Hello,

Our model club runs a winter landscape with pistes, and members keep asking for a machine to groom it. We'd like a radio-controlled 1/24 snowcat on two tracks, with a lifting blade in front. Our workshop would build about twenty a year for members and for sale. It should be a middle-priced model, and owners should be able to repair it.

Ready to run, it must fit a carrying case 300 x 200 x 140 mm inside and weigh no more than 600 g. We want at least 0.25 m/s on the level, turns on the spot on carpet, and a 20 degree slope of packed snow. Please leave 6 mm free under the belly.

The blade should clear a strip at least 140 mm wide and carry 50 g of snow. Its edge should go from the floor to at least 25 mm up within a second, and keep about the same angle to the ground on the way.

It has to use what we already stock: two-cell 7.4 V, 850 mAh packs of 31 x 58 x 15 mm with XT30 plugs, three-channel 2.4 GHz radios, and standard 40 x 20 mm servos wherever a servo is needed. A pack should last half an hour and change without tools. People will pick the machine up by its cab, so the body mustn't come off in their hands. It must stop if the signal is lost, and a jammed track mustn't burn out a motor.

Most running is indoors on carpet and artificial snow, with some outings on dry snow down to -5 °C.

We have filament printers set up for stiff plastics only, a resin printer, a laser cutter, a small lathe and mill, and hand benders. The usual moulders, casters, sheet-metal shops and hobby wholesalers supply the rest.

Regards,
The workshop team

## Design

**What the snow and the carpet ask for**

I size everything at the 600 g limit, a weight of 5.9 N.

- Slope: 5.9 x sin 20° = 2.0 N, plus 1.2 N of rolling drag (a fifth of the weight, assumed). That is 1.6 N a track.
- Turn on the spot: with friction 0.6 and 144 mm of track on the ground, the scrub moment is 0.6 x 5.9 x 0.144 / 4 = 0.127 N m. Over 112 mm between tracks it takes 1.1 N a track, or 1.7 N with drag.
- Knock: the whole weight lands on one wheel, tripled for shock: 18 N.
- Blade: 50 g of snow plus about 45 g of blade and arms (an estimate) is 0.93 N at the end of the arms.

**Layout**

| Choice | Taken | Alternative | Why it loses |
| --- | --- | --- | --- |
| Track | One flexible belt a side | Pinned links | At this pitch, 116 links and 116 pins a machine, every joint open to snow |
| Motors | In drums that reach out into the belts' loops | End to end across the hull | Two 24 mm motors need a hull over 48 mm wide. That fits the case, but their 10 mm shafts end well short of the teeth in mid-belt, so each side needs an extension shaft and a coupling |
| Driven end | Front | Rear | The blade bracket covers the nose, so belt tension is easier to set from the tail |
| Blade guidance | Parallelogram | Single arm | The arms swing 41.5°, and a single arm would tilt the edge by as much |

The tub is 44 mm wide. A flat deck on it carries most of the electrics, and a one-piece shell clips over the deck. The pack lies across the rear and the servo lies on its side in the cab. Width over the belts is 174 mm and height over the roof pods 126 mm.

**Belts that stay on**

Each belt has 58 pitches of 6.70 mm, a 1 mm web and cleats 6 mm high. Fifteen teeth on a 32 mm pitch circle drive it through slots. Side force in a turn can push the lower run sideways across the toothless road wheels. A row of 3.5 mm guide horns therefore runs between the road wheels' rims and flanges on the stand-offs, with 0.4 mm of play a side.

The cleats taper from 1.4 mm at the root to 0.9 mm at the tip, as 2 mm ones would put the machine about 15 g over its limit. Their height and length, which bite the snow, don't suffer. Even if one short cleat, 37 mm long, takes a track's whole 1.7 N at its tip, it sees 1.7 x 6 / (37 x 1.4² / 6) = 0.8 MPa, and TPU bears several times that.

The idlers' axle slides in slots, 1.5 mm ahead for fitting and 3 mm back for tension. Two M3 screws in the tail set it. Two turns past taut move it 1 mm, which should put about 6 N in each run (an estimate to test).

**Drive: need against capacity**

| Item | Need | Available |
| --- | --- | --- |
| Torque per track | 1.7 N x 16 mm = 0.027 N m | 0.05 N m rated, 0.14 stalled |
| Speed | 0.25 m/s | 2π x 16 mm x 200 / 60 = 0.335 m/s |
| Load at the sprocket | 2 x 6 + 0.14 / 0.016 + 18 for a knock = 39 N | 6704 bearing on the drum, rated at several hundred newtons |

The sprocket is a cup over the drum's end. Its bearing sits almost under the teeth, so belt pull and knocks go into the drum and tub. The motor's 3 mm shaft gives the torque and only has to steady the wheel against tipping.

The road wheels run in plain bores on 5 mm aluminium axles. The 18 N knock acts 31 mm outside the tub: 18 x 31 / 12.3 = 45 MPa, well under the alloy's 275 MPa or so.

**Blade lift**

The arms are 46 mm long, with pivots 19 mm apart. From -14.5° to +27° the cutting edge rises from the floor to 32 mm. The servo turns about 101°, which takes 0.32 s at 315°/s.

Near level, the rod acts 15.9 mm from the arm's pivot and 7.3 mm from the servo's axis. The servo then needs 0.93 x 46 / 15.9 x 7.3 = 20 N mm, or 0.02 N m, against 0.13 rated.

A servo saver gives way at 0.15 N m. With the blade down the rod acts only 4.7 mm from the servo's axis, so it can carry 32 N. A 1.2 mm wire 61 mm long buckles at about 51 N. Its Z bends put the push about 4.3 mm off the wire's line, though, which bends it at 32 x 4.3 / 0.17 = 810 MPa. That is near the yield of hard 301, about 965 MPa, so a blocked blade must be tried before release.

**Materials and processes**

At twenty a year, printing suits every plastic piece.

| Piece | Count | Material | Process and what it asks |
| --- | --- | --- | --- |
| Shell | 1 | PLA | Printed on its rim, supports under roofs and window heads |
| Blade halves | 2 | PLA | Printed on the centre plane, studs up |
| Tub, deck | 1 each | PETG | Printed flat; the tub's inner bosses slope at 45° |
| Arm halves, lever | 4, 1 | PETG | Printed flat, so layers run along the pull |
| Bracket halves | 2 | PETG | Printed on the centre plane |
| Sprockets, motor drums | 2 each | PETG | Printed, bearing seats finished on the lathe |
| Idlers | 2 | PETG | Printed, seats reamed |
| Road wheels, stand-offs | 6 each | PETG | Printed on disc or flange |
| Belts | 2 | TPU | Printed from powder by an outside shop, as the workshop's printers run stiff plastics only; the powder carries the guide horns, so they need no supports |
| Road axles, idler axle | 3, 1 | Aluminium 6061-T6 | Turned; the idler axle is cross-tapped |
| Spacers | 4 | Brass C360 | Turned |
| Pushrod | 1 | Stainless spring steel 301 | Bent, a Z at each end |

PETG is the tougher of the two, so it takes the running gear. PLA prints the louvres and grilles cleanly, but it is brittle in the cold.

**Bought parts and wiring**

Bought in are two N20 150:1 gearmotors, the servo and its saver, a dual 2 x 5 A controller with a 5 V supply, receiver, pack, switch, bearings, clips and screws. The controller stops the motors on a lost signal. A resettable fuse on each motor holds 0.3 A and trips at 0.6 A; the stall current is 0.9 A.

Motor and switch leads drop through an opening in the deck. Slots 1.1 mm wide pinch each 1.3 mm wire there, so a tug doesn't reach the solder tags. The pack's leads loop up through the cab.

**Assembly and repair**

1. Push the axles through the tub, start the tension screws, then fit the motors in their drums, the drums and the stand-offs.
2. Lay each belt round its sprocket and idler and slide the three on together. A hole in the belt lets the key reach the sprocket's set screw.
3. Add road wheels and clips, and set the tension.
4. Screw on the blade with its bracket and lower arm, then fit the switch.
5. Strap the pack and tape the receiver to the deck. Lower it onto two pegs, one in a round hole and one in a slot, so small print errors don't bind. Six screws hold it down.
6. Fit servo, upper arm, pushrod and controller, then clip on the shell.

Pulling the shell off bares the pack, its strap and its plug.

**Check against the brief**

- Case: met. 257 mm long with arms level and all take-up used, 174 wide, 126 high.
- Mass: not shown yet. Belts of 95 g, other printed pieces of 280 g, taken as solid, and bought and turned parts of 215 g make about 590 g. That is only 10 g under the limit, so every piece must be weighed before release. With 2 mm cleats the belts would weigh 120 g and the machine 615 g. The shell keeps its 1.2 mm walls, for the hold of the clips and because PLA is brittle in the cold.
- Speed: 0.335 m/s at 200 rpm; to be tested under load.
- Slope and turning: torque met; grip on snow to be tested.
- Belly clearance: met, 7.5 mm under the drum flanges.
- Strip width: met, 155 mm along the cutting edge. It is narrower than the tracks, whose outer 9 mm a side runs on ungroomed snow.
- Lift, time and load: met by calculation, at 32 mm, 0.32 s and 0.02 N m.
- Edge angle: met within about 2.7° either way, from the play in the eyes.
- Stocked pack, radio and servo: met for the 31 x 58 x 15 mm pack and the 40 x 20 mm servo. The stocked receiver must be measured against the 22 x 33 x 9 mm drawn.
- Half an hour: likely, to be tested. Two motors at rated torque draw about 0.64 A and the rest perhaps 0.3 A, so 0.85 Ah lasts some 54 minutes.
- Pack change without tools: met, as the shell's clips, the strap and the XT30 plug open by hand.
- Lifting by the cab: the clips should hold about 20 N there, an estimate; to be tested.
- Signal loss: provided by the controller; to be tested.
- Jammed track: to be tested. The fuse trips at 0.6 A, and the motor draws 0.9 A stalled. At -5 °C the trip current rises by about a fifth, to 0.6 x 1.2 = 0.72 A; a fuse that trips at 0.8 A would need 0.96 A there, more than the stall current. The drive needs 0.027 / 0.14 x 0.9 = 0.17 A, which the fuse holds, though long pulls at rated torque may trip it. Its own resistance also lowers the stall current, so a jam in the cold and long turns with warm motors must both be tried. A jam at part throttle may draw too little to trip the fuse, so the motor's heat just below the trip current must be worked out too.
- Snow at -5 °C: to be tested. The PLA shell and blade are brittle in the cold, and the idlers' bearings have no seals. Sealed 685-2RS bearings must replace these, and a shell or blade that cracks must go to PETG.
- Middle price: open. All parts and working hours must be added up, with the print shop's price, and the club asked what it calls middle. A mould for the belts would cost about 39,000 dollars by estimate, or 39,000 / 40 = 975 dollars a belt in the first year, and might leave sink marks inside, as the cleats are thicker than the web. A printed belt takes 39 cm³ of TPU. At perhaps a dollar per cm³ (an estimate), a pair adds about 80 dollars to a machine. The wear of printed belts is to be tested, above all at the outer edge, where the web is only 0.6 mm thick.
- Repair by owners: met for most pieces, which come off by screws and clips. Glued bearings are replaced with their wheels.

design.py (build123d, millimetres) builds the pieces and their assembly, and ends with product, the parts list, where each made piece names the folder of its shop programs. Its other words: bodies: what moves as one, the first standing still; joins: how the copies of a body hold; joints: a tree, each at 0 in the pose drawn; flexible: thin and springy; loops: pins that close a linkage; couples: gears, screws, belts and cables; rolls: how it runs on the floor; cables: drawn only; order: each copy with the way it comes from, and how far; show: about six seconds of the product at work; along: threaded on before the wire is fixed; in_place: wound, tied or threaded where it sits; yearly: how many are made in a year; spec: the ratings, loads, sizes and flows of such a product; drives: what moves each axis; tools: tool points with their payload. Part 1 of 2:

FILE: design.py
"""Radio-controlled 1/24 snowcat with a lifting blade. x forward, y to its left, z up."""

import math

from build123d import *


def polar(radius, angle):
    return radius * math.cos(math.radians(angle)), radius * math.sin(math.radians(angle))


def slope(angle):
    return math.tan(math.radians(angle))


# Fits of the printed pieces
RUN, PUSH, GRIP, LEAD = 0.3, 0.2, 0.06, 0.4  # play that runs, play that is pushed home, interference, lead-in chamfer
M3_CLEAR, NUT_AF, NUT_H, LOCKNUT_H = 3.4, 5.5, 2.4, 4  # ISO 4032 and ISO 10511 M3
BIG_CLEAR, BIG_PILOT, BIG_L = 3.2, 2.3, 9.5  # tapping screw 2.9
SMALL_CLEAR, SMALL_PILOT, SMALL_L = 2.5, 1.75, 6.5  # tapping screw 2.2
DOWEL_D, DOWEL_HOLE = 2, 2.15  # ISO 2338, glued in

TEETH, PITCH_R, CLEATS = 15, 16, 58
PITCH = 2 * math.pi * PITCH_R / TEETH
WHEELBASE = (CLEATS - TEETH) / 2 * PITCH
BELT_W, BELT_Y, WEB, WEB_DRAFT = 62, 25, 1, 0.5  # width, inner edge, web at the guides; it thins toward both edges
CLEAT_H, CLEAT_T, CLEAT_TIP_T, CLEAT_END_R = 6.5, 1.4, 0.9, 5
SHORT_CLEAT_L, LOW_RIB_H, STEP_DRAFT = 37, 2.2, 2
BELT_HOLE_D, BELT_ROWS = 3, (11, 21, 31)  # rows to each side of the middle; the last notches the edge
SLOT_W, SLOT_L = 7, 3.4
GUIDE_Y, GUIDE_D, GUIDE_TIP_D, GUIDE_H, GUIDE_PLAY = 45, 3.2, 1.6, 3.5, 0.4  # a guide horn inside each cleat

# Wheels
AXLE_Z, FRONT_X = PITCH_R + CLEAT_H, 68
ROAD_X = [FRONT_X - k * WHEELBASE / 4 for k in (1, 2, 3)]
IDLER_X = FRONT_X - WHEELBASE
WHEEL_R, WHEEL_W, WHEEL_Y = PITCH_R - WEB / 2, 12, GUIDE_Y + GUIDE_D / 2 + GUIDE_PLAY
RIM_T, DISC_T, SPOKES, SPOKE_T, SPOKE_INSET = 1, 0.8, 5, 1, 2
TOOTH_H, TOOTH_ROOT, TOOTH_TIP, TOOTH_W, TOOTH_CHAMFER = 3.2, 2.9, 1.2, 6, 1
SPROCKET_HUB_D, ROAD_HUB_D, IDLER_HUB_D = 15, 8, 15
SET_SCREW_Y, SET_SCREW_L, SET_NUT_R = BELT_Y + BELT_W / 2 + BELT_ROWS[0], 6, 2.8  # under a hole of the belt, which lets the key in
BEARING_D, BEARING_W, BEARING_RACES, BEARING_EDGE = 11, 5, (6.9, 7.4), 0.15  # bearing 685
SPACER_D, SPACER_BORE, SPACER_L = 6.5, 5.1, 2
SEAT_D, SEAT_RELIEF = 11.03, 1  # leaves a film for the glue; the reamer runs out in the relief
INNER_SEAT_Z = BEARING_W
OUTER_SEAT_Z = INNER_SEAT_Z + SPACER_L - 0.5  # the inner bearing stops on the land, the outer on the spacer
STANDOFF_D, STANDOFF_FLANGE_D, STANDOFF_FLANGE_T, STANDOFF_ROOT = 7.5, 29.5, 1, 2.5  # the guide horns run between its flange and the wheel
STANDOFF_Y = GUIDE_Y - GUIDE_D / 2 - GUIDE_PLAY

# Axles, each right through the tub
AXLE_D, AXLE_END, END_PLAY = 5, 1.25, 0.2
CLIP_D, CLIP_T, CLIP_GROOVE_D, CLIP_GROOVE_W = 9, 0.7, 4, 0.75  # DIN 6799 size 4
ROAD_CLIP_Y = WHEEL_Y + WHEEL_W + END_PLAY
IDLER_AXLE_D, JOURNAL_D, SHOULDER_L = 8, 4.99, 1.5  # the journals are g6 in the bearings
IDLER_CLIP_Y = WHEEL_Y + 2 * (BEARING_W + SPACER_L)
IDLER_SLACK, IDLER_TAKE_UP = 1.5, 3  # ahead and back; 1 back from where the belt is just taut puts 6 N in each run
TENSION_Y, TENSION_L, WASHER_T = 14, 16, 0.5  # two screws in the tail draw the idlers' axle back; they carry only the belts' pull

# N20 gearmotor and its drum
MOTOR_W, MOTOR_H, GEARBOX_L, MOTOR_L = 10, 12, 9, 24
SHAFT_D, SHAFT_FLAT, SHAFT_L, MOTOR_BOSS_D, MOTOR_HOLES = 3, 1, 10, 4, 9
TAG_PITCH, TAG_L, TAG_T = 7, 2, 0.4
DRUM_END_Y, DRUM_D, DRUM_ROOM_D, DRUM_FLANGE_D, DRUM_FLANGE_T, DRUM_FACE_T = 62, 22, 18, 30, 2, 3
DRUM_PCD, COLLAR_T, COLLAR_L, MOTOR_SEAT_T = 25, 1.2, 2, 1.3
MOTOR_Y = DRUM_END_Y - DRUM_FACE_T
NOSE_BEARING, NOSE_RACES, NOSE_BEARING_Y = (20, 27, 4), (22.2, 24.8), 52.5  # bearing 6704 on the drum, under the sprocket's teeth
NOSE_D, CUP_SEAT_D = 20.02, 27.1  # turned for a light press; bored with a film for the glue
CUP_PLAY, CUP_T = 0.5, 1.2  # the sprocket is a cup over the drum's end

# Deck
DECK_Z, DECK_EDGE, DECK_T = 51, 3, 1.2
DECK_FRONT, DECK_BACK, DECK_W, DECK_R = 75.5, -83, 100, 7
FLOOR = DECK_T - DECK_EDGE  # the deck's floor, from its rim
DECK_SCREWS = [(x, y) for x in (-72, 64) for y in (-18, 18)] + [(18, -18), (-3, 16)]  # each is free from above
HEAD_ROOM_D = 6.5  # round the head of a tapping screw 2.9
DECK_PEGS, PEG_D = [(71, -19.5), (71, 19.5)], 2.6  # right, left
PEG_SLOT_L = 3.6  # the left peg locates the deck in a round hole; the right one stands in a slot and only keeps it from turning
WIRE_WAY_AT, WIRE_WAY, COMB_L, WIRE_D = (-16, 4.5), (28, 9), 2.5, 1.3
LEDGES = [(-62, 10), (-22, 38), (60, 10)]  # x, length; the short ones catch where the shell's corners stiffen it
LEDGE_T, LEDGE_H, CATCH, CLIP_PLAY = 1.5, 6, 0.8, 0.25

# Tub
TUB_Y, TUB_WALL, TUB_FLOOR_T = 22, 1.3, 1.2
TUB_TOP, TUB_BOTTOM = DECK_Z - DECK_EDGE - AXLE_Z, -14  # from the axles
TUB_FRONT = 74
TAIL_X, TAIL_H, TAIL_T = -86.5, 8, 3  # the seat of the tension screws
CHEEK_Y, CHEEK_BACK, CHEEK_FRONT, CHEEK_NOSE, CHEEK_STEP = 17.3, 56, 76, 79.5, (16, 12.5)
AXLE_RIB_T, AXLE_BOSS_Y, AXLE_BOSS_T, BOSS_D = 1.6, 18.2, 2, 6.5
SWITCH_W, SWITCH_H, SWITCH_DEPTH, SWITCH_TAG_L, SWITCH_TAG_T, SWITCH_CATCH = 19, 12.7, 11, 6, 0.8, 0.6  # rocker switch in a 19.3 x 13 notch under the deck
SWITCH_Z = DECK_Z - DECK_EDGE - (SWITCH_H + RUN) / 2

# Shell, heights from the deck's rim
SHELL_FRONT, SHELL_BACK, SHELL_W, WALL = 75, -77, 98.5, 1.2
CREASE, ROOF, HOOD = 25, 68.5, 43
LEAN, RAKE, BACK_LEAN, CAB_BACK = 8, 16.5, 4, 18
PILLAR_R, CAB_BACK_R, ROOF_R, HOOD_R, TAIL_CHAMFER = 6, 4.5, 3.5, 3.5, 13
SCREEN_Z, SCREEN_HALF, WINDOW_R = (28.5, 61.5), (41.7, 37), 3
SIDE_WINDOW = [(26.5, 28.5), (64.5, 28.5), (54.5, 61), (28.5, 61)]
DOOR, DOOR_T, DOOR_R = [(20, 1), (66, 1), (67, 28), (56.5, 64.5), (25.5, 64.5), (22.5, 27)], 0.8, 3.5
FRAME_W, FRAME_T = 2.5, 1
HANDLE_AT, HANDLE, HANDLE_T = (29, 22.5), (6.5, 2.2), 1
LOUVRE_AT, LOUVRE, LOUVRE_T, LOUVRE_SLOT, LOUVRE_PITCH = (-53, 30), (23, 13), 1, (10, 2.2), 4
HATCH_X, HATCH, HATCH_T, HINGE_Y, HINGE = 4.5, (25, 82), 1.2, 24, (6, 2)
POD_Y, POD_W, POD_H, POD_WALL, POD_FRONT, POD_L, POD_TAIL_R = (10, 34), 7.2, 6.7, 0.9, 58, 9, 22
GRILLE_Y, GRILLE_Z, GRILLE_W, GROOVES, GROOVE_PITCH, GROOVE = (21.5, 37.5), 9, 9, 9, 1.35, (0.6, 0.4)
ROD_SLOT_W, ROD_SLOT_H = 1.8, 19.6
BEAD_Z = 2.3

# Blade linkage
PIVOT_X, PIVOT_Z, PIVOT_GAP = 83, 47.5, 19
ARM_L, ARM_ANGLE, ARM_Y, ARM_DOWN, ARM_UP = 46, 24, 16.5, -14.5, 27
STUD_D, EYE_D, EYE_PLAY, LUG_Y, LUG_R = 9.4, 12.6, 0.4, 4, 5.6
WEB_H, WEB_Y, DOWEL_X, DOWEL_BOSS_D, LEVER_SCREW_X = 5.5, 7, 13.5, 8.5, 23
TUBE_X, TUBE_D, TUBE_BORE, TUBE_STEP = 33, 10.4, 8, 0.6
TUBE_END_T, ARM_SCREW_L = 3, 12  # a screw inside the cross tube closes the lower arm
BRACKET_T, BRACKET_Y, BRACKET_BOTTOM = 2.4, 17, 11
RIB_Y, RIB_H, RIB_X = 11, 5.6, 87  # between the eyes
FOOT_SCREW, RIB_SCREW = (7.5, 15), (3.5, PIVOT_Z - PIVOT_GAP / 2)  # y, z: one from the front, one from inside the tub
NOSE_T = 2.6
LEVER_EYE, LEVER_HEAD_R, LEVER_SPARE_EYE, LEVER_T = (25, 12.5), 4.4, (22.5, 7), 5.5
LEVER_MOUTH_D = 5.4  # the left mouth of the pushrod's eye
ARM_DOWEL_L, BLADE_DOWEL_L, LEVER_SCREW_L = 24, 12, 16

# Blade, from its upper stud
BLADE_FACE, BLADE_T, EDGE_R = [(14.7, -36), (9, -13), (11.7, 9.2)], 2, 0.4  # cutting edge, hollow, top
BLADE_HALF, WING_Y, WING_ANGLE, WING_R = 78.5, 57, 28, 22
WING_TIP_Z, WING_CORNER_R = -0.5, 7
CREST_X, CREST_T, CREST, CREST_FOOT = 6.7, 1.6, [(46, 2), (26, 11), (10, 13), (0, 13)], -7
BLADE_LUG_R, CRACK_Z = 6.8, 5

# Standard servo, 40 x 20, holes on 48 x 10, lying on its side
SERVO_L, SERVO_W, SERVO_H, SERVO_HOLES = 40, 20, 33, (48, 10)
SERVO_X, SERVO_Z, SERVO_BASE_Y, SERVO_SHAFT_OFF = 33, 62, 46, 10
TAB_H, TAB_T, TAB_L, SERVO_CAP_D, SERVO_CAP_H = 26.5, 2.5, 54, 18, 3
SPLINE_D, SPLINE_H = 5.9, 4.5
HORN_D, HORN_T, HORN_HUB_D, HORN_Y, CRANK_R, CRANK_ANGLE = 20, 2, 9, 1.9, 8, 116
SAVER_D, SAVER_Z, SAVER_SPRING_T, SAVER_GAP = 16, (0.6, 3.2), 0.8, 3  # the horn is a servo saver; its C-spring is drawn as part of it
FRONT_POST_L, REAR_POST_L, POST_W, POST_GUSSET = 8, 11, 11, 10
HORN_X = SERVO_X + SERVO_SHAFT_OFF
TAB_Y = SERVO_BASE_Y - TAB_H
CAP_Y = SERVO_BASE_Y - SERVO_H - SERVO_CAP_H

# Pushrod: spring wire with a Z bend at each end
ROD_D, HORN_HOLE, LEVER_HOLE, ROD_BEND_R, ROD_TAIL = 1.2, 1.5, 1.8, 2.4, 4
CRANK_PIN = Vector(HORN_X, SERVO_Z) + Vector(polar(CRANK_R, CRANK_ANGLE))
LEVER_PIN = Vector(PIVOT_X, PIVOT_Z) + Vector(LEVER_EYE).rotate(Axis.Z, ARM_ANGLE)
ROD_L = (LEVER_PIN - CRANK_PIN).length
ROD_LEGS = (2 * HORN_Y + HORN_T, WEB_Y + ROD_D / 2 + RUN)  # through the horn, through the lever

# Electrics
PACK_X, PACK, STRAP_W, STRAP_T = -51.5, (31, 58, 15), 10, 0.8
FENCE_H = 4
BOARD_AT, BOARD, BOARD_R, BOARD_T, BOARD_HOLES, BOARD_POST_H = (-16, -24), (36, 40), 2, 1.6, (30, 34), 7.5
BRIDGES_AT, BRIDGE, COIL_AT, COIL, CAPACITOR_AT, CAPACITOR = [(-6, 7), (-6, -1)], (10, 6, 1.5), (-5, -12), (7, 7, 4), (6, -11), (6.3, 7.7)
XH_AT, XH_PITCH, XH_H, XH_PLUG_H = [(-8.5, 16), (0, 16), (8.5, 16)], 2.5, 7, 2.5  # JST XH: right motor, left motor, switch
XT_AT, XT_PITCH, XT_L, XT_W, XT_H, XT_LUGS, XT_PLUG_L = (5.5, 4.5), 5, 13, 10.2, 5.2, (10, 11), 10  # XT30PW
LEAD_PADS, LEAD_PAD_PITCH = [(-15.5, 6), (-15.5, -6)], 3.6
BALANCE_AT, BALANCE_PLUG, HOLSTER_T = (-52, -38), (8.3, 4.2, 7.8), 1  # JST XH, 3 poles, parked in a holster on the deck
MOTOR_FUSE, MAIN_FUSE, FUSE_T, FUSE_PITCH, FUSE_LEGS = (7.4, 0.5), (12, 0.8), 3, 5.1, (5, 2)  # disc and wire; the leg on the tag, the leg for the lead
SLACK_AT, SLACK_R, SLACK_PITCH = (3, 6, 73), 4.5, 9  # the servo's spare lead lies in two coils
RECEIVER_AT, RECEIVER, TAPE_T = (-22, 26), (22, 33, 9), 1
CHANNELS_Y, SERVO_PLUG, PIN_PITCH, PLUG_DEPTH = (-12, -7, -2), (7.9, 2.6, 14), 2.54, 6
FLOOR_Z = DECK_Z + FLOOR
BOARD_Z = FLOOR_Z + BOARD_POST_H

UP = (Align.CENTER, Align.CENTER, Align.MIN)
DOWN = (Align.CENTER, Align.CENTER, Align.MAX)
CUT = Mode.SUBTRACT


def side_plane(y):
    """Sketched in x and z; its normal points to -y."""
    return Plane.XZ.offset(-y)


def block(x, y, z, mode=Mode.ADD):
    with Locations((sum(x) / 2, sum(y) / 2, sum(z) / 2)):
        Box(abs(x[1] - x[0]), abs(y[1] - y[0]), abs(z[1] - z[0]), mode=mode)


def outline(plane, corners, radius=0):
    with BuildSketch(plane) as sketch:
        with BuildLine():
            Polyline(*corners, close=True)
        make_face()
        if radius:
            fillet(sketch.vertices(), radius)
    return sketch.sketch


def turned(corners, mode=Mode.ADD):
    """A profile of (radius, z), revolved about z."""
    revolve(outline(Plane.XZ, corners), Axis.Z, mode=mode)


def bore(diameter, depth):
    """A hole down from the present locations, with its lead-in."""
    Cylinder(diameter / 2, depth, align=DOWN, mode=CUT)
    Cone(diameter / 2, diameter / 2 + LEAD, LEAD, align=DOWN, mode=CUT)


def stud(diameter, length):
    """A pin up from z = 0 with a chamfered end."""
    with BuildPart() as pin:
        Cylinder(diameter / 2, length, align=UP)
        chamfer(pin.edges().group_by(Axis.Z)[-1], LEAD)
    return pin.part


# ---------------------------------------------------------------- running gear: z points outward


def on_belt(pitches):
    """The place so many pitches ahead of the sprocket's top; its x points out of the loop."""
    s = pitches % CLEATS
    if s >= CLEATS / 2:
        return Pos(-WHEELBASE, 0) * Rot(0, 0, 180) * on_belt(s - CLEATS / 2)
    if s <= TEETH / 2:
        return Rot(0, 0, 90 - s * 360 / TEETH) * Pos(PITCH_R, 0)
    return Pos((TEETH / 2 - s) * PITCH, -PITCH_R) * Rot(0, 0, -90)


def track_room():
    """What the web encloses: narrowest at the guide horns."""
    with BuildPart() as room:
        for amount in (BELT_Y - GUIDE_Y, BELT_Y + BELT_W - GUIDE_Y):
            for z in (0, amount):
                with BuildSketch(Plane.XY.offset(GUIDE_Y - BELT_Y + z)), Locations((-WHEELBASE / 2, 0)):
                    SlotCenterToCenter(WHEELBASE, 2 * (WHEEL_R + abs(z) * slope(WEB_DRAFT)))
            loft(ruled=True)
    return room.part


def make_track():
    section = [(0, -CLEAT_T / 2), (CLEAT_H, -CLEAT_TIP_T / 2), (CLEAT_H, CLEAT_TIP_T / 2), (0, CLEAT_T / 2)]
    with BuildPart() as long_cleat:
        extrude(outline(Plane.XY, section), BELT_W, dir=(0, 0, 1))
        with BuildSketch(Plane.XZ) as profile:
            Rectangle(CLEAT_H, BELT_W, align=Align.MIN)
            fillet(profile.vertices().group_by(Axis.Y)[-1].sort_by(Axis.X)[-1], CLEAT_END_R)
        extrude(amount=CLEAT_T, both=True, mode=Mode.INTERSECT)
    with BuildPart() as short_cleat:
        extrude(outline(Plane.XY, section), BELT_W, dir=(0, 0, 1))
        foot = SHORT_CLEAT_L + (CLEAT_H - LOW_RIB_H) * slope(STEP_DRAFT)
        step = [(CLEAT_H, SHORT_CLEAT_L), (CLEAT_H, BELT_W), (LOW_RIB_H, BELT_W), (LOW_RIB_H, foot)]
        extrude(outline(Plane.XZ, step), CLEAT_T, both=True, mode=CUT)
    with BuildPart() as guide:
        root = WEB / 2 * (GUIDE_D - GUIDE_TIP_D) / GUIDE_H
        with Locations(Pos(0, 0, GUIDE_Y - BELT_Y) * Rot(0, -90, 0)):
            Cone((GUIDE_D + root) / 2, GUIDE_TIP_D / 2, GUIDE_H + WEB / 2, align=UP)
    with BuildPart() as piercing:
        with BuildSketch(Plane.YZ), Locations((0, BELT_W / 2)):
            Rectangle(SLOT_L, SLOT_W)
            with Locations([(0, way * row) for row in BELT_ROWS for way in (-1, 1)]):
                Circle(BELT_HOLE_D / 2)
        extrude(amount=2 * WEB, both=True)
    with BuildPart() as track:
        with BuildSketch(), Locations((-WHEELBASE / 2, 0)):
            SlotCenterToCenter(WHEELBASE, 2 * PITCH_R + WEB)
        extrude(amount=BELT_W)
        add(track_room(), mode=CUT)
        with Locations([on_belt(k) for k in range(CLEATS)]):
            add(piercing.part, mode=CUT)
        with Locations([on_belt(k - 0.5) for k in range(0, CLEATS, 2)]):
            add(long_cleat.part)
        with Locations([on_belt(k + 0.5) for k in range(0, CLEATS, 2)]):
            add(short_cleat.part)
        with Locations([on_belt(k + 0.5) for k in range(CLEATS)]):
            add(guide.part)
    return track.part


def wheel_blank(hub_d):
    """Rim, spokes and hub, with the disc at the outer face."""
    with BuildPart() as wheel:
        with BuildSketch():
            Circle(WHEEL_R)
            Circle(WHEEL_R - RIM_T, mode=CUT)
        extrude(amount=WHEEL_W)
        with BuildSketch(Plane.XY.offset(SPOKE_INSET)), PolarLocations((WHEEL_R - RIM_T / 2 + hub_d / 2 - SPOKE_T) / 2, SPOKES, 90 + 180 / SPOKES):
            Rectangle(WHEEL_R - RIM_T / 2 - hub_d / 2 + SPOKE_T, SPOKE_T)
        extrude(amount=WHEEL_W - SPOKE_INSET)
        Cylinder(hub_d / 2, WHEEL_W, align=UP)
        with Locations((0, 0, WHEEL_W)):
            Cylinder(WHEEL_R, DISC_T, align=DOWN)
    return wheel.part


def add_teeth():
    """Their flanks are upright through the web, and their tips lead into its slots both ways."""
    flank = [(-RIM_T / 2, TOOTH_ROOT / 2), (WEB, TOOTH_ROOT / 2), (TOOTH_H, TOOTH_TIP / 2)]
    with BuildPart(mode=Mode.PRIVATE) as tooth:
        extrude(outline(Plane.XY, flank + [(x, -y) for x, y in flank[::-1]]), TOOTH_W, dir=(0, 0, -1))
        chamfer(tooth.edges().filter_by(Axis.Y).group_by(Axis.X)[-1], TOOTH_CHAMFER)
    with Locations((0, 0, WHEEL_W)), PolarLocations(WHEEL_R, TEETH, 90):
        add(tooth.part)


def make_sprocket():
    seat, seat_z = CUP_SEAT_D / 2, NOSE_BEARING_Y - WHEEL_Y
    shoulder, cup = seat_z + NOSE_BEARING[2], NOSE_BEARING[0] / 2 + CUP_PLAY
    floor, screw_z = DRUM_END_Y + CUP_PLAY - WHEEL_Y, SET_SCREW_Y - WHEEL_Y
    land, end = NOSE_RACES[1] / 2, screw_z + (NUT_AF + PUSH) / math.sqrt(3)
    with BuildPart() as sprocket:
        turned([(WHEEL_R - RIM_T, 0), (WHEEL_R, 0), (WHEEL_R, WHEEL_W), (cup + CUP_T, WHEEL_W), (cup + CUP_T, floor + CUP_T),
                (SPROCKET_HUB_D / 2, floor + CUP_T), (SPROCKET_HUB_D / 2, end), (0, end), (0, floor), (cup, floor), (cup, shoulder + land - cup),
                (land, shoulder), (seat, shoulder), (seat, seat_z), (WHEEL_R - RIM_T, seat_z - 2 * RIM_T)])
        add_teeth()
        with BuildSketch(Plane.XY.offset(floor)):  # N20 shaft: 3 mm, 2.5 over the flat
            Circle((SHAFT_D + PUSH / 2) / 2)
            with Locations((0, SHAFT_FLAT + PUSH / 4)):
                Rectangle(SHAFT_D, SHAFT_D, align=(Align.CENTER, Align.MIN), mode=CUT)
        extrude(amount=end - floor, mode=CUT)
        with Locations((0, 0, floor)):
            Cone(SHAFT_D / 2 + LEAD, SHAFT_FLAT, SHAFT_D / 2 + LEAD - SHAFT_FLAT, align=UP, mode=CUT)
        with BuildSketch(side_plane(SET_NUT_R)), Locations((0, screw_z)):  # nut trap, open to the hub's end
            RegularPolygon((NUT_AF + PUSH) / 2, 6, major_radius=False, rotation=90)
            Rectangle(NUT_AF + PUSH, NUT_AF, align=(Align.CENTER, Align.MIN))
        extrude(amount=-NUT_H - PUSH, mode=CUT)
        with BuildSketch(Plane.XZ), Locations((0, screw_z)):
            Circle(M3_CLEAR / 2)
        extrude(amount=-SPROCKET_HUB_D, mode=CUT)
    return sprocket.part


def make_idler():
    with BuildPart() as idler:
        add(wheel_blank(IDLER_HUB_D))
        add_teeth()
        seat, land = SEAT_D / 2, SEAT_D / 2 - 0.8  # reamed seats for two bearings 685
        relief = INNER_SEAT_Z - SEAT_RELIEF
        turned([(0, 0), (seat + LEAD, 0), (seat, LEAD), (seat, relief - PUSH), (seat + PUSH, relief), (seat + PUSH, INNER_SEAT_Z), (land, INNER_SEAT_Z),
                (land, OUTER_SEAT_Z - 0.8), (seat, OUTER_SEAT_Z), (seat, WHEEL_W - LEAD), (seat + LEAD, WHEEL_W), (0, WHEEL_W)], CUT)
    return idler.part


def make_road_wheel():
    neck = WHEEL_Y - STANDOFF_Y - END_PLAY  # keeps the way of the guide horns open
    with BuildPart() as wheel:
        add(wheel_blank(ROAD_HUB_D))
        Cylinder(ROAD_HUB_D / 2, neck, align=DOWN)
        with Locations(Pos(0, 0, -neck) * Rot(180, 0, 0)):
            bore(AXLE_D + RUN, neck + WHEEL_W)
    return wheel.part


def make_spacer():
    with BuildPart() as spacer:
        Cylinder(SPACER_D / 2, SPACER_L, align=UP)
        Cylinder(SPACER_BORE / 2, SPACER_L, align=UP, mode=CUT)
    return spacer.part


def make_standoff():
    length, tube, hole = STANDOFF_Y - TUB_Y, STANDOFF_D / 2, (AXLE_D + RUN) / 2
    back = length - STANDOFF_FLANGE_T
    with BuildPart() as standoff:
        turned([(hole + LEAD, 0), (tube, 0), (tube, back - STANDOFF_ROOT), (tube + STANDOFF_ROOT, back), (STANDOFF_FLANGE_D / 2, back),
                (STANDOFF_FLANGE_D / 2, length - LEAD), (STANDOFF_FLANGE_D / 2 - LEAD, length), (hole, length), (hole, LEAD)])
    return standoff.part


def axle_end(diameter, clip_y):
    """The outline from the clip's groove to the tip."""
    r, groove, tip = diameter / 2, CLIP_GROOVE_D / 2, clip_y + CLIP_GROOVE_W + AXLE_END
    return [(r, clip_y), (groove, clip_y), (groove, clip_y + CLIP_GROOVE_W), (r, clip_y + CLIP_GROOVE_W), (r, tip - LEAD), (r - LEAD, tip), (0, tip)]


def make_road_axle():
    with BuildPart() as axle:
        turned([(0, 0), (AXLE_D / 2, 0), *axle_end(AXLE_D, ROAD_CLIP_Y)])
        mirror(about=Plane.XY)
    return axle.part


def make_idler_axle():
    body, step = IDLER_AXLE_D / 2, WHEEL_Y - SHOULDER_L
    with BuildPart() as axle:
        turned([(0, 0), (body, 0), (body, step - LEAD), (body - LEAD, step), (SPACER_D / 2, step), (SPACER_D / 2, WHEEL_Y),
                (JOURNAL_D / 2, WHEEL_Y), *axle_end(JOURNAL_D, IDLER_CLIP_Y)])
        with Locations(Pos(0, 0, TENSION_Y) * Rot(0, 90, 0)):
            Cylinder(1.5, IDLER_AXLE_D, mode=CUT)  # M3
        mirror(about=Plane.XY)
    return axle.part


def make_motor_drum():
    length, cone = DRUM_END_Y - TUB_Y, (DRUM_FLANGE_D - DRUM_D) / 2
    seat, shoulder = NOSE_D / 2, NOSE_BEARING_Y - TUB_Y
    tip, tip_z = seat - RUN, shoulder + NOSE_BEARING[2] + RUN
    room, can = DRUM_ROOM_D / 2, length - DRUM_FACE_T - GEARBOX_L
    with BuildPart() as drum:
        turned([(0, 0), (DRUM_FLANGE_D / 2, 0), (DRUM_FLANGE_D / 2, DRUM_FLANGE_T / 2), (DRUM_D / 2, DRUM_FLANGE_T / 2 + cone),
                (DRUM_D / 2, shoulder - DRUM_D / 2 + seat), (seat, shoulder), (seat, tip_z),
                (tip, tip_z + 2 * RUN), (tip, length - LEAD), (tip - LEAD, length), (0, length)])
        Box(MOTOR_W + RUN + 2 * COLLAR_T, MOTOR_H + RUN + 2 * COLLAR_T, COLLAR_L, align=DOWN)
        with Locations((0, 0, length - DRUM_FACE_T)):
            Box(MOTOR_W + RUN, MOTOR_H + RUN, length, align=DOWN, mode=CUT)
        turned([(0, 0), (MOTOR_W / 2, 0), (room, room - MOTOR_W / 2), (room, can), (0, can)], CUT)  # air round the motor, open to the tub
        chamfer(drum.edges().group_by(Axis.Z)[0], LEAD * 3 / 4)
        with Locations((0, 0, length)):  # N20 face: 4 mm boss, two M1.6 at 9 mm
            Hole((MOTOR_BOSS_D + PUSH) / 2)
            with GridLocations(0, MOTOR_HOLES, 1, 2):
                CounterBoreHole(0.9, 1.7, DRUM_FACE_T - MOTOR_SEAT_T, DRUM_FACE_T)
            with PolarLocations(DRUM_PCD / 2, 4, 45):
                CounterBoreHole(SMALL_CLEAR / 2, 2.3, length - DRUM_FLANGE_T, length)
    return drum.part


# ---------------------------------------------------------------- chassis


def make_tub():
    """Origin at the height of the axles."""
    inner, tail, mitre = TUB_Y - TUB_WALL, TAIL_H / 2, TUB_WALL * math.sqrt(2)
    floor, front, back = TUB_BOTTOM + TUB_FLOOR_T, TUB_FRONT - TUB_WALL, DECK_BACK + TUB_WALL
    with BuildPart() as tub:
        hull = [(DECK_BACK, TUB_TOP), (DECK_BACK, tail + DECK_BACK - TAIL_X), (TAIL_X, tail), (TAIL_X, -tail),
                (TAIL_X - TUB_BOTTOM - tail, TUB_BOTTOM), (TUB_FRONT, TUB_BOTTOM), (TUB_FRONT, TUB_TOP)]
        extrude(outline(Plane.XZ, hull), TUB_Y, dir=(0, 1, 0))
        pad = tail + TAIL_T - mitre
        room = [(back, TUB_TOP), (back, tail + back - TAIL_X - mitre), (TAIL_X + TAIL_T, pad), (TAIL_X + TAIL_T, -pad),
                (TAIL_X + mitre - floor - tail, floor), (front, floor), (front, TUB_TOP)]
        extrude(outline(Plane.XZ, room), inner, dir=(0, 1, 0), mode=CUT)
        cheek = [(CHEEK_BACK, TUB_BOTTOM), (CHEEK_FRONT, TUB_BOTTOM), (CHEEK_NOSE, -CHEEK_STEP[1] + 2), (CHEEK_NOSE, CHEEK_STEP[1]),
                 (CHEEK_FRONT, CHEEK_STEP[0]), (CHEEK_FRONT, TUB_TOP), (CHEEK_BACK + 4, TUB_TOP), (CHEEK_BACK, CHEEK_STEP[1])]
        extrude(outline(side_plane(CHEEK_Y), cheek), TUB_Y - CHEEK_Y, dir=(0, 1, 0))

        # Axle bosses on upright ribs; the idlers' axle slides in a slot
        slot = (IDLER_X + (IDLER_SLACK - IDLER_TAKE_UP) / 2, IDLER_AXLE_D + RUN, IDLER_SLACK + IDLER_TAKE_UP)
        for x, diameter, travel in [(x, AXLE_D + PUSH, 0) for x in ROAD_X] + [slot]:
            half = diameter / 2 + AXLE_BOSS_T
            boss = [(inner, half), (AXLE_BOSS_Y, half), (AXLE_BOSS_Y, -half), (inner, AXLE_BOSS_Y - inner - half)]
            with BuildPart(mode=Mode.PRIVATE) as stiffening:
                extrude(outline(Plane.YZ.offset(x), boss), half + travel / 2, both=True)
                block((x - AXLE_RIB_T / 2, x + AXLE_RIB_T / 2), (AXLE_BOSS_Y, inner), (TUB_BOTTOM, TUB_TOP))
                extrude(outline(Plane.XZ, hull), TUB_Y, dir=(0, 1, 0), mode=Mode.INTERSECT)
            add(stiffening.part)
            for y, wider, depth, taper in ((TUB_Y, 0, TUB_Y - AXLE_BOSS_Y, 0), (TUB_Y, 2 * RUN, RUN, 45), (AXLE_BOSS_Y, 2 * RUN, -RUN, 45)):
                with BuildSketch(side_plane(y)), Locations((x, 0)):
                    SlotCenterToCenter(travel, diameter + wider) if travel else Circle((diameter + wider) / 2)
                extrude(amount=depth, taper=taper, mode=CUT)
        with Locations(Pos(TAIL_X, TENSION_Y, 0) * Rot(0, -90, 0)):
            bore(M3_CLEAR, TAIL_T)

        # Seat of the motor drum, its head sloped to print
        wide, high, deep = (MOTOR_W + RUN + PUSH) / 2 + COLLAR_T, (MOTOR_H + RUN + PUSH) / 2 + COLLAR_T, COLLAR_L + PUSH
        seat = [(TUB_Y, -high), (TUB_Y, high + deep), (TUB_Y - deep, high), (TUB_Y - deep, -high)]
        extrude(outline(Plane.YZ.offset(FRONT_X), seat), wide, both=True, mode=CUT)
        with Locations(Location(side_plane(TUB_Y)) * Pos(FRONT_X, 0)):
            Box(MOTOR_W + 2 * RUN, MOTOR_H + 2 * RUN, TUB_Y - CHEEK_Y, align=UP, mode=CUT)
            with PolarLocations(DRUM_PCD / 2, 4, 45):
                Cylinder(SMALL_PILOT / 2, TUB_Y - CHEEK_Y, align=UP, mode=CUT)

        # Bosses for the bracket's and the deck's screws
        half, reach = BOSS_D / 2, BIG_L - BRACKET_T + 1
        block((TUB_FRONT - NOSE_T, TUB_FRONT), (0, CHEEK_Y), (floor, TUB_TOP))
        block((TUB_FRONT, TUB_FRONT + BRACKET_T - LEAD), (0, CHEEK_Y), (TUB_BOTTOM, BRACKET_BOTTOM - AXLE_Z))
        block((TUB_FRONT - reach, TUB_FRONT), (FOOT_SCREW[0] - half, FOOT_SCREW[0] + half), (floor, FOOT_SCREW[1] - AXLE_Z + half))
        with Locations(Location(Plane.YZ.offset(TUB_FRONT)) * Pos(0, -AXLE_Z)):
            with Locations(FOOT_SCREW):
                bore(BIG_PILOT, reach)
            with Locations(RIB_SCREW):
                bore(BIG_CLEAR, NOSE_T)
        with Locations((*DECK_PEGS[1], TUB_TOP)):
            add(stud(PEG_D, DECK_EDGE - 0.5))
        mirror(about=Plane.XZ)
        for x, y in DECK_SCREWS:
            edge = abs(y) - half
            boss = [(inner, TUB_TOP), (edge, TUB_TOP), (edge, TUB_TOP - BIG_L), (inner, TUB_TOP - BIG_L - inner + edge)]
            extrude(outline(Plane.YZ.offset(x), [(math.copysign(u, y), z) for u, z in boss]), half, both=True)
            with Locations((x, y, TUB_TOP)):
                bore(BIG_PILOT, BIG_L)
        with Locations((DECK_BACK, 0, SWITCH_Z - AXLE_Z)):
            Box(3 * TUB_WALL, SWITCH_W + RUN, SWITCH_H + RUN, mode=CUT)
    return tub.part


def make_deck():
    """Origin on top of the rim."""
    inside = SHELL_W / 2 - WALL - CLIP_PLAY  # what stands inside the shell keeps within this
    ledge = inside - CATCH - LEDGE_T
    front, back = SHELL_FRONT - WALL - CLIP_PLAY, SHELL_BACK + WALL + CLIP_PLAY
    servo_z = SERVO_Z - DECK_Z
    with BuildPart() as deck:
        with BuildSketch(), Locations(((DECK_FRONT + DECK_BACK) / 2, 0)):
            RectangleRounded(DECK_FRONT - DECK_BACK, DECK_W, DECK_R)
        extrude(amount=-DECK_EDGE)
        with BuildSketch(), Locations(((front + back) / 2, 0)):
            RectangleRounded(front - back - 2 * LEDGE_T, 2 * (ledge + LEDGE_T), DECK_R - 3)
        extrude(amount=FLOOR, mode=CUT)
        block((TUB_FRONT, DECK_FRONT), (-CHEEK_Y, CHEEK_Y), (-DECK_EDGE, 0), CUT)
        with BuildSketch(), Locations(DECK_SCREWS[:2]):  # the rim is relieved, so that the two rear screws seat on the floor
            Circle(HEAD_ROOM_D / 2)
        extrude(amount=FLOOR, mode=CUT)

        # Ledges that the shell clips on, and stops at its ends
        for way in (-1, 1):
            hook = [(ledge, FLOOR), (ledge + LEDGE_T, FLOOR), (ledge + LEDGE_T, BEAD_Z + 0.15), (inside, BEAD_Z + 0.15 + CATCH),
                    (inside, BEAD_Z + 1.4), (ledge + LEDGE_T * 2 / 3, LEDGE_H), (ledge, LEDGE_H)]
            for x, length in LEDGES:
                extrude(outline(Plane.YZ.offset(x), [(way * y, z) for y, z in hook]), length / 2, both=True)
            for x, inward in ((front, -1), (back, 1)):
                stop = [(x, 0), (x, 2), (x + inward * LEDGE_T / 2, 3), (x + inward * LEDGE_T, 3), (x + inward * LEDGE_T, 0)]
                extrude(outline(side_plane(way * DECK_W / 3), stop), 6, both=True)

        # Servo bed and posts
        for y in (SERVO_BASE_Y - SERVO_H + 11, SERVO_BASE_Y - 10):
            block((SERVO_X - SERVO_L / 2 - RUN, SERVO_X + SERVO_L / 2 + RUN), (y - 1, y + 1), (FLOOR, servo_z - SERVO_W / 2))
        top = servo_z + SERVO_W / 2 - 1
        for way, length in ((-1, REAR_POST_L), (1, FRONT_POST_L)):
            near = SERVO_X + way * (SERVO_L / 2 + RUN)
            far = near + way * length
            with BuildSketch(side_plane(TAB_Y)) as post:
                with BuildLine():
                    Polyline((far, top), (near, top), (near, FLOOR), (far - POST_GUSSET * (way < 0), FLOOR))
                    if way < 0:
                        RadiusArc((far - POST_GUSSET, FLOOR), (far, top), -3 * POST_GUSSET)
                    else:
                        Line((far, FLOOR), (far, top))
                make_face()
                fillet(post.vertices().group_by(Axis.Y)[-1].sort_by(Axis.X)[-1 if way > 0 else 0], 2)
            extrude(amount=POST_W, dir=(0, 1, 0))
        with Locations(Location(side_plane(TAB_Y)) * Pos(SERVO_X, servo_z)), GridLocations(*SERVO_HOLES, 2, 2):
            bore(BIG_PILOT, BIG_L)

        # Board posts, pack fences, strap slots, the balance plug's holster and the wire way
        with Locations((*BOARD_AT, FLOOR + BOARD_POST_H)), GridLocations(*BOARD_HOLES, 2, 2):
            Cylinder(2.5, BOARD_POST_H, align=DOWN)
            bore(SMALL_PILOT, SMALL_L)
        with Locations((PACK_X, 0, FLOOR)):
            with GridLocations(0, PACK[1] + LEDGE_T + 2 * RUN, 1, 2):
                Box(PACK[0] * 2 / 3, LEDGE_T, FENCE_H, align=UP)
            with Locations((-(PACK[0] + DECK_T) / 2 - RUN, 0)), GridLocations(0, 2 * DECK_SCREWS[1][1], 1, 2):
                Box(DECK_T, PACK[1] / 4, FENCE_H, align=UP)
            with GridLocations(PACK[0] + 2, 0, 2, 1):
                Box(2, STRAP_W + 1, DECK_T, align=DOWN, mode=CUT)
        with BuildSketch(Plane.XY.offset(FLOOR)), Locations(BALANCE_AT):
            Rectangle(BALANCE_PLUG[0] + 2 * HOLSTER_T, BALANCE_PLUG[1] + 2 * HOLSTER_T)
            Rectangle(BALANCE_PLUG[0] + RUN, BALANCE_PLUG[1] - GRIP, mode=CUT)
        extrude(amount=FENCE_H)
        with BuildSketch(Plane.XY.offset(FLOOR)):
            with Locations(WIRE_WAY_AT):
                RectangleRounded(*WIRE_WAY, 1.5)
            with Locations([(BOARD_AT[0] + u, WIRE_WAY_AT[1] - WIRE_WAY[1] / 2) for u, _ in XH_AT]), GridLocations(XH_PITCH, 0, 2, 1):
                SlotOverall(2 * COMB_L, WIRE_D - PUSH, rotation=90)  # a comb pinches each wire, and takes the pull off its solder tag
            with Locations(DECK_SCREWS):
                Circle(M3_CLEAR / 2)  # ISO 273 medium: the pegs place the deck, the screws only hold it down
        extrude(amount=-DECK_T, mode=CUT)
        with BuildSketch():  # slot and hole for the tub's pegs
            with Locations(DECK_PEGS[0]):
                SlotOverall(PEG_SLOT_L, PEG_D + PUSH, rotation=90)
            with Locations(DECK_PEGS[1]):
                Circle((PEG_D + PUSH) / 2)
        extrude(amount=-DECK_EDGE, mode=CUT)
    return deck.part


def shell_half_width(z, inset):
    return SHELL_W / 2 - max(z - CREASE, 0) * slope(LEAN) - inset


def shell_front(z, inset):
    return SHELL_FRONT - max(z - CREASE, 0) * slope(RAKE) - inset


def shell_section(inset, top):
    """The shell seen from the front, as a prism along x."""
    right = [(shell_half_width(z, inset), z) for z in (0, CREASE, top)]
    with BuildPart() as prism:
        extrude(outline(Plane.YZ, right + [(-y, z) for y, z in right[::-1]]), -SHELL_BACK + 5, both=True)
    return prism.part


def shell_body(inset):
    """Cab and rear cover as one solid, so far inside the skin."""
    with BuildPart() as cab:
        for z in (0, CREASE, ROOF - inset):
            front, back = shell_front(z, inset), CAB_BACK + max(z - CREASE, 0) * slope(BACK_LEAN) + inset
            with BuildSketch(Plane.XY.offset(z)) as level:
                with Locations(((front + back) / 2, 0)):
                    Rectangle(front - back, 2 * shell_half_width(z, inset))
                fillet(level.vertices().group_by(Axis.X)[-1], PILLAR_R - inset)
                fillet(level.vertices().group_by(Axis.X)[0], CAB_BACK_R - inset)
        loft(ruled=True)
        fillet(cab.edges().group_by(Axis.Z)[-1], ROOF_R - inset)
    with BuildPart() as body:
        back, top, bevel, joint = SHELL_BACK + inset, HOOD - inset, TAIL_CHAMFER - inset * 0.6, CAB_BACK + 3 * CAB_BACK_R
        extrude(outline(Plane.XZ, [(joint, 0), (joint, top), (back + bevel, top), (back, top - bevel), (back, 0)]), SHELL_W, both=True)
        add(shell_section(inset, ROOF), mode=Mode.INTERSECT)
        fillet([e for e in body.edges() if 0.1 < e.center().Z and e.center().X < joint - 1 and abs(e.center().Z - CREASE) > 0.1], HOOD_R - inset)
        add(cab.part)
    return body.part


def pod_arch(x, inset):
    with BuildSketch(Plane.YZ.offset(x)) as arch:
        with Locations((0, ROOF + POD_H - POD_W / 2)):
            Circle(POD_W / 2 - inset)
            Rectangle(POD_W - 2 * inset, POD_H - POD_W / 2 + (0 if inset else WALL / 2), align=(Align.CENTER, Align.MAX))
    return arch.sketch


def make_shell():
    """Origin on the deck's rim."""
    with BuildPart() as pod:
        extrude(pod_arch(POD_FRONT - POD_L, 0), POD_L)
        tail = math.degrees(math.acos(1 - (POD_H + WALL / 2) / POD_TAIL_R))
        revolve(pod_arch(POD_FRONT - POD_L, 0), Axis((POD_FRONT - POD_L, 0, ROOF + POD_H - POD_TAIL_R), (0, -1, 0)), tail)
        extrude(pod_arch(POD_FRONT - POD_L, POD_WALL), POD_L, mode=CUT)
    with BuildPart() as doors:
        extrude(outline(Plane.XZ, DOOR, DOOR_R), SHELL_W, both=True)
        add(shell_section(-DOOR_T, ROOF), mode=Mode.INTERSECT)
        with BuildSketch(Plane.XZ), Locations(HANDLE_AT):
            SlotOverall(*HANDLE)
        extrude(amount=SHELL_W / 2 + DOOR_T + HANDLE_T, both=True)
    with BuildPart() as louvres:
        with BuildSketch(Plane.XZ), Locations(LOUVRE_AT):
            RectangleRounded(*LOUVRE, 2)
            with GridLocations(LOUVRE_PITCH, 0, 5, 1):
                SlotOverall(*LOUVRE_SLOT, rotation=90, mode=CUT)
        extrude(amount=SHELL_W, both=True)
        add(shell_section(-LOUVRE_T, ROOF), mode=Mode.INTERSECT)
    screen = [(-SCREEN_HALF[0], SCREEN_Z[0]), (SCREEN_HALF[0], SCREEN_Z[0]), (SCREEN_HALF[1], SCREEN_Z[1]), (-SCREEN_HALF[1], SCREEN_Z[1])]
    with BuildPart() as frames:  # inner frames round the three windows
        for plane, corners, both in ((Plane.XZ, SIDE_WINDOW, True), (Plane.YZ.offset(POD_FRONT), screen, False)):
            with BuildSketch(plane):
                Polygon(*corners, align=None)
                offset(amount=FRAME_W)
            extrude(amount=SHELL_W, both=both)
        add(shell_body(WALL / 2), mode=Mode.INTERSECT)
        add(shell_body(WALL + FRAME_T), mode=CUT)

    with BuildPart() as shell:
        add(shell_body(0))
        add(doors.part)
        add(louvres.part)
        with Locations([(0, way * y, 0) for y in POD_Y for way in (-1, 1)]):
            add(pod.part)
        with BuildSketch(Plane.XY.offset(HOOD)), Locations((HATCH_X, 0)):
            RectangleRounded(*HATCH, 3)
        extrude(amount=HATCH_T)
        with BuildSketch(Plane.XY.offset(HOOD + HATCH_T)), Locations((HATCH_X - HATCH[0] / 2 + HINGE[1], 0)), GridLocations(0, 2 * HINGE_Y, 1, 2):
            SlotOverall(*HINGE, rotation=90)
        extrude(amount=HATCH_T / 2)
        add(shell_body(WALL), mode=CUT)
        add(frames.part)

        extrude(outline(Plane.XZ, SIDE_WINDOW, WINDOW_R), SHELL_W, both=True, mode=CUT)
        extrude(outline(Plane.YZ.offset(POD_FRONT), screen, WINDOW_R), SHELL_FRONT - POD_FRONT, dir=(1, 0, 0), mode=CUT)
        with BuildSketch(Plane.YZ.offset(SHELL_FRONT)), Locations([(way * y, GRILLE_Z) for y in GRILLE_Y for way in (-1, 1)]):
            with GridLocations(0, GROOVE_PITCH, 1, GROOVES):
                Rectangle(GRILLE_W, GROOVE[0])
        extrude(amount=-GROOVE[1], mode=CUT)
        with BuildSketch(Plane.YZ.offset(SHELL_FRONT)):
            SlotOverall(2 * ROD_SLOT_H, ROD_SLOT_W, rotation=90)
        extrude(amount=-2 * WALL, mode=CUT)

        wall, reach = SHELL_W / 2 - WALL, CLIP_PLAY + CATCH - 0.05  # beads that catch under the deck's ledges
        bead = [(wall, BEAD_Z - 0.4 - reach), (wall - reach, BEAD_Z - 0.4), (wall - reach, BEAD_Z + 0.1), (wall, BEAD_Z + 0.1 + reach)]
        for way in (-1, 1):
            for x, length in LEDGES:
                extrude(outline(Plane.YZ.offset(x), [(way * y, z) for y, z in bead]), length / 2, both=True)
    return shell.part


# ---------------------------------------------------------------- blade and linkage


def bracket_half(side):
    """Origin at the upper pivot; side is -1 on the right, 1 on the left."""
    back = TUB_FRONT - PIVOT_X
    with BuildPart() as bracket:
        block((back, back + BRACKET_T), (0, BRACKET_Y), (BRACKET_BOTTOM - PIVOT_Z, DECK_Z - PIVOT_Z))
        with BuildSketch(Plane.XZ):
            with Locations((0, -PIVOT_GAP / 2)):
                SlotCenterToCenter(PIVOT_GAP, 2 * LUG_R, rotation=90)
            plate = back + BRACKET_T
            Polygon((plate, DECK_Z - PIVOT_Z), (plate, BRACKET_BOTTOM - PIVOT_Z), (0, -PIVOT_GAP - LUG_R), (0, LUG_R), (plate / 2, LUG_R), align=None)
        extrude(amount=-LUG_Y)
        with Locations([Pos(0, 0, z) * Rot(-90, 0, 0) for z in (0, -PIVOT_GAP)]):
            add(stud(STUD_D, ARM_Y))
        with BuildSketch(Plane.XZ) as rib, Locations((back, -PIVOT_GAP / 2)):
            Rectangle(RIB_X - TUB_FRONT, RIB_H, align=(Align.MIN, Align.CENTER))
            fillet(rib.vertices().group_by(Axis.X)[-1], 2.5)
        extrude(amount=-RIB_Y)
        for (y, z), diameter, depth in ((FOOT_SCREW, BIG_CLEAR, BRACKET_T), (RIB_SCREW, BIG_PILOT, BIG_L - 1)):
            with Locations(Pos(back, y, z - PIVOT_Z) * Rot(0, -90, 0)):
                bore(diameter, depth)
        if side < 0:
            mirror(about=Plane.XZ, mode=Mode.REPLACE)
    return bracket.part


def make_left_bracket():
    return bracket_half(1)


def make_right_bracket():
    return bracket_half(-1)


def make_arm_half():
    """Origin at the eye that is far from the cross tube, on the outer face; z points inward. Two alike make an arm."""
    eye_l = ARM_Y - LUG_Y - RUN
    with BuildPart() as arm:
        with BuildSketch():
            Rectangle(ARM_L, WEB_H, align=(Align.MIN, Align.CENTER))
            with Locations((DOWEL_X, 0)):
                Circle(DOWEL_BOSS_D / 2)
        extrude(amount=ARM_Y - WEB_Y)
        with Locations((0, 0), (ARM_L, 0)):
            Cylinder(EYE_D / 2, eye_l, align=UP)
        with Locations((TUBE_X, 0)):
            Cylinder(TUBE_D / 2, ARM_Y + TUBE_STEP, align=UP)
            Cylinder(TUBE_BORE / 2, ARM_Y - TUBE_END_T - NUT_H, align=UP, mode=CUT)
            Hole(M3_CLEAR / 2)
            with Locations((0, 0, ARM_Y - TUBE_STEP)):  # the tubes' ends step into each other
                Box(TUBE_D, TUBE_D, 2 * TUBE_STEP, align=(Align.CENTER, Align.MAX, Align.MIN), mode=CUT)
        with BuildSketch(), Locations((TUBE_X, 0)):
            RegularPolygon((NUT_AF + PUSH) / 2, 6, major_radius=False)
        extrude(amount=ARM_Y - TUBE_END_T, mode=CUT)
        with Locations((0, 0, eye_l), (ARM_L, 0, eye_l)):
            bore(STUD_D + EYE_PLAY, eye_l)
        with Locations((DOWEL_X, 0, ARM_Y - WEB_Y)):
            bore(DOWEL_HOLE, ARM_Y - WEB_Y)
        with Locations((LEVER_SCREW_X, 0)):
            Hole(SMALL_CLEAR / 2)
    return arm.part

def make_lever():
    """Origin on the upper pivot's axis, on the lever's right face; z points to the left, and y down."""
    tail, (u, v) = EYE_D / 2 + 1, LEVER_EYE
    with BuildPart() as lever:
        with BuildSketch() as plate:
            Polygon((tail, WEB_H / 2), (tail, -5), (u - 6.5, -8), (u - LEVER_HEAD_R + 0.5, -v - 1), (u + LEVER_HEAD_R - 0.5, -v - 1), (u + LEVER_HEAD_R, -v + 1), (u + 5, 0), (u + 5, WEB_H / 2), align=None)
            with Locations((u, -v)):
                Circle(LEVER_HEAD_R)
        extrude(amount=LEVER_T)
        block((tail + 2, u + 5), (-WEB_H / 2, WEB_H / 2), (0, 2 * WEB_Y))
        with Locations((TUBE_X, 0)):
            Hole((TUBE_D + PUSH) / 2)
        with Locations((DOWEL_X, 0, 2 * WEB_Y)):
            bore(DOWEL_HOLE, 2 * WEB_Y)
        with Locations((LEVER_SCREW_X, 0, 2 * WEB_Y)):
            bore(SMALL_PILOT, 2 * WEB_Y)
        with Locations(Pos(u, -v, 0) * Rot(180, 0, 0)):
            CounterSinkHole(LEVER_HOLE / 2, 3, counter_sink_angle=82)  # sunk from both sides, the eye lets the Z bend thread through
        with Locations((u, -v, LEVER_T)):
            CounterSinkHole(LEVER_HOLE / 2, LEVER_MOUTH_D / 2, LEVER_T, counter_sink_angle=90)
        with BuildSketch(), Locations((LEVER_SPARE_EYE[0], -LEVER_SPARE_EYE[1])):
            SlotOverall(4.6, 2.6, rotation=-45)
        extrude(amount=LEVER_T, mode=CUT)
    return lever.part


def blade_section():
    with BuildSketch(Plane.XZ) as section:
        with BuildLine():
            (edge_x, edge_z), (hollow_x, hollow_z), (top_x, top_z) = BLADE_FACE
            heel = (edge_x - BLADE_T - 0.6, edge_z + 0.9)  # the cutting edge is bevelled from behind
            ThreePointArc(*BLADE_FACE)
            Line((top_x, top_z), (top_x - BLADE_T, top_z))
            ThreePointArc((top_x - BLADE_T, top_z), (hollow_x - BLADE_T, hollow_z), heel)
            Polyline(heel, (edge_x - BLADE_T / 2, edge_z), (edge_x, edge_z))
        make_face()
        fillet(section.vertices().sort_by(Axis.X)[-1], EDGE_R)
    return section.sketch


def blade_half(side):
    """Origin at the upper stud; side is -1 on the right, 1 on the left."""
    (_, edge_z), (hollow_x, _), (_, top_z) = BLADE_FACE
    straight = WING_Y - WING_R * slope(WING_ANGLE / 2)
    bend = Axis((hollow_x + WING_R, straight, 0), (0, 0, -1))
    with BuildPart() as blade:
        root = blade_section().moved(Pos(0, straight, 0))
        extrude(root, straight, dir=(0, -1, 0))
        revolve(root, bend, WING_ANGLE)
        extrude(root.rotate(bend, WING_ANGLE), BLADE_HALF - WING_Y + 10, dir=polar(1, 90 - WING_ANGLE))
        with BuildSketch(Plane.YZ) as face:
            Polygon((0, edge_z - 1), (BLADE_HALF, edge_z - 1), (BLADE_HALF, WING_TIP_Z), (WING_Y, top_z - 0.1), (0, top_z - 0.1), align=None)
            fillet([v for v in face.vertices() if v.X > 1 and v.Y > edge_z], WING_CORNER_R)
            fillet(face.vertices().group_by(Axis.Y)[0].sort_by(Axis.X)[-1], 3)
        extrude(amount=BLADE_HALF, mode=Mode.INTERSECT)

        with BuildSketch(Plane.YZ.offset(CREST_X)) as crest:
            Polygon((0, CREST_FOOT), (CREST[0][0], CREST_FOOT), *CREST, align=None)
            fillet([v for v in crest.vertices() if v.X > 1 and v.Y > 0], WING_CORNER_R)
        extrude(amount=CREST_T)
        with BuildSketch(Plane.YZ.offset(CREST_X + CREST_T)):  # fills the crack between crest and blade
            add(crest.sketch_local)
            with Locations((0, CRACK_Z)):
                Rectangle(2 * BLADE_HALF, 4, mode=Mode.INTERSECT)
        extrude(amount=BLADE_T * 3 / 4)
        with BuildSketch(Plane.XZ):
            Circle(BLADE_LUG_R)
            with Locations((0, -PIVOT_GAP / 2)):
                SlotCenterToCenter(PIVOT_GAP, 2 * LUG_R, rotation=90)
            Polygon((0, BLADE_LUG_R), (0, -PIVOT_GAP - LUG_R), (hollow_x + 0.8, -PIVOT_GAP - 2 * LUG_R + 1), (hollow_x - 1, -PIVOT_GAP), (CREST_X + 1, CREST_FOOT), (CREST_X + 1, BLADE_LUG_R + 1), align=None)
        extrude(amount=-LUG_Y)
        with Locations([Pos(0, 0, z) * Rot(-90, 0, 0) for z in (0, -PIVOT_GAP)]):
            add(stud(STUD_D, ARM_Y))
        with Locations([Pos(0, 0, z) * Rot(90, 0, 0) for z in (0, -PIVOT_GAP)]):
            bore(DOWEL_HOLE, BLADE_DOWEL_L / 2 + 0.5)
        if side < 0:
            mirror(about=Plane.XZ, mode=Mode.REPLACE)
    return blade.part


def make_left_blade():
    return blade_half(1)


def make_right_blade():
    return blade_half(-1)


def make_pushrod():
    """Origin on the crank pin's axis."""
    rear, front = ROD_LEGS
    corners = [(-ROD_TAIL, rear), (0, rear), (0, 0), (ROD_L, 0), (ROD_L, -front), (ROD_L + ROD_TAIL, -front)]
    with BuildPart() as rod:
        with BuildLine() as path:
            FilletPolyline(*corners, radius=ROD_BEND_R)
        with BuildSketch(Plane(path.wire() @ 0, z_dir=path.wire() % 0)):
            Circle(ROD_D / 2)
        sweep(path=path.wire())
    return rod.part


# ---------------------------------------------------------------- bought parts


def make_cap_screw(d, length, head_d):
    with BuildPart() as screw:
        Cylinder(d / 2, length, align=DOWN)
        Cylinder(head_d / 2, d, align=UP)
        with BuildSketch(Plane.XY.offset(d)):
            RegularPolygon(0.23 * head_d, 6, major_radius=False)
        extrude(amount=-0.55 * d, mode=CUT)
    return screw.part


def make_pan_screw(d, length, tapping=True):
    head_r, head_h, point = 0.95 * d, 0.82 * d, 0.8 * d if tapping else 0.12 * d
    with BuildPart() as screw:
        turned([(0, -length), (0.1 * d if tapping else 0.38 * d, -length), (d / 2, point - length), (d / 2, 0), (head_r, 0), (head_r, head_h), (0, head_h)])
        fillet(screw.edges().group_by(Axis.Z)[-1], 0.4 * head_h)
        with BuildSketch(Plane.XY.offset(head_h)):
            Rectangle(d, d / 4)
            Rectangle(d / 4, d)
        extrude(amount=-head_h / 2, mode=CUT)
    return screw.part


def make_set_screw():
    with BuildPart() as screw:
        Cylinder(1.5, SET_SCREW_L, align=DOWN)
        chamfer(screw.edges().group_by(Axis.Z)[0], 0.36)
        with BuildSketch():
            RegularPolygon(0.75, 6, major_radius=False)
        extrude(amount=-2.3, mode=CUT)
    return screw.part


def make_nut(height):
    with BuildPart() as nut:
        with BuildSketch():
            RegularPolygon(NUT_AF / 2, 6, major_radius=False)
        extrude(amount=NUT_H)
        Cylinder(2.6, height, align=UP)
        Hole(1.5)
    return nut.part


def make_ring(inside, outside, height):
    with BuildPart() as ring:
        Cylinder(outside / 2, height, align=UP)
        Hole(inside / 2)
    return ring.part


def make_outer_ring(inside, outside, width):
    with BuildPart() as ring:
        Cylinder(outside / 2, width, align=UP)
        chamfer(ring.edges().filter_by(GeomType.CIRCLE), BEARING_EDGE)
        Hole(inside / 2)
    return ring.part


def make_clip():
    """Its mouth is toward +x."""
    with BuildPart() as clip:
        with BuildSketch():
            Circle(CLIP_D / 2)
            Circle(CLIP_GROOVE_D / 2, mode=CUT)
            Rectangle(CLIP_D, 0.84 * CLIP_GROOVE_D, align=(Align.MIN, Align.CENTER), mode=CUT)
        extrude(amount=CLIP_T)
    return clip.part


def make_dowel(length):
    with BuildPart() as dowel:
        Cylinder(DOWEL_D / 2, length, align=UP)
        chamfer(dowel.edges().filter_by(GeomType.CIRCLE), 0.2)
    return dowel.part


def make_gearmotor():
    with BuildPart() as motor:
        Box(MOTOR_W, MOTOR_H, GEARBOX_L, align=DOWN)
        with BuildSketch():
            Circle(MOTOR_H / 2)
            Rectangle(MOTOR_W, MOTOR_H, mode=Mode.INTERSECT)
        extrude(amount=-MOTOR_L)
        Cylinder(MOTOR_BOSS_D / 2, 0.7, align=UP)
        with Locations((0, 0, -MOTOR_L)), GridLocations(0, TAG_PITCH, 1, 2):
            Box(1.6, TAG_T, TAG_L, align=DOWN)
        Cylinder(SHAFT_D / 2 + 0.02, 10, mode=CUT)
        with GridLocations(0, MOTOR_HOLES, 1, 2):
            Cylinder(0.8, 2.5, align=DOWN, mode=CUT)
    return motor.part


def make_motor_shaft():
    with BuildPart() as shaft:
        turned([(0, -4.95), (SHAFT_D / 2, -4.95), (SHAFT_D / 2, SHAFT_L - 0.3), (SHAFT_D / 2 - 0.3, SHAFT_L), (0, SHAFT_L)])
        block((-SHAFT_D, SHAFT_D), (SHAFT_FLAT, SHAFT_D), (2, SHAFT_L), CUT)
    return shaft.part
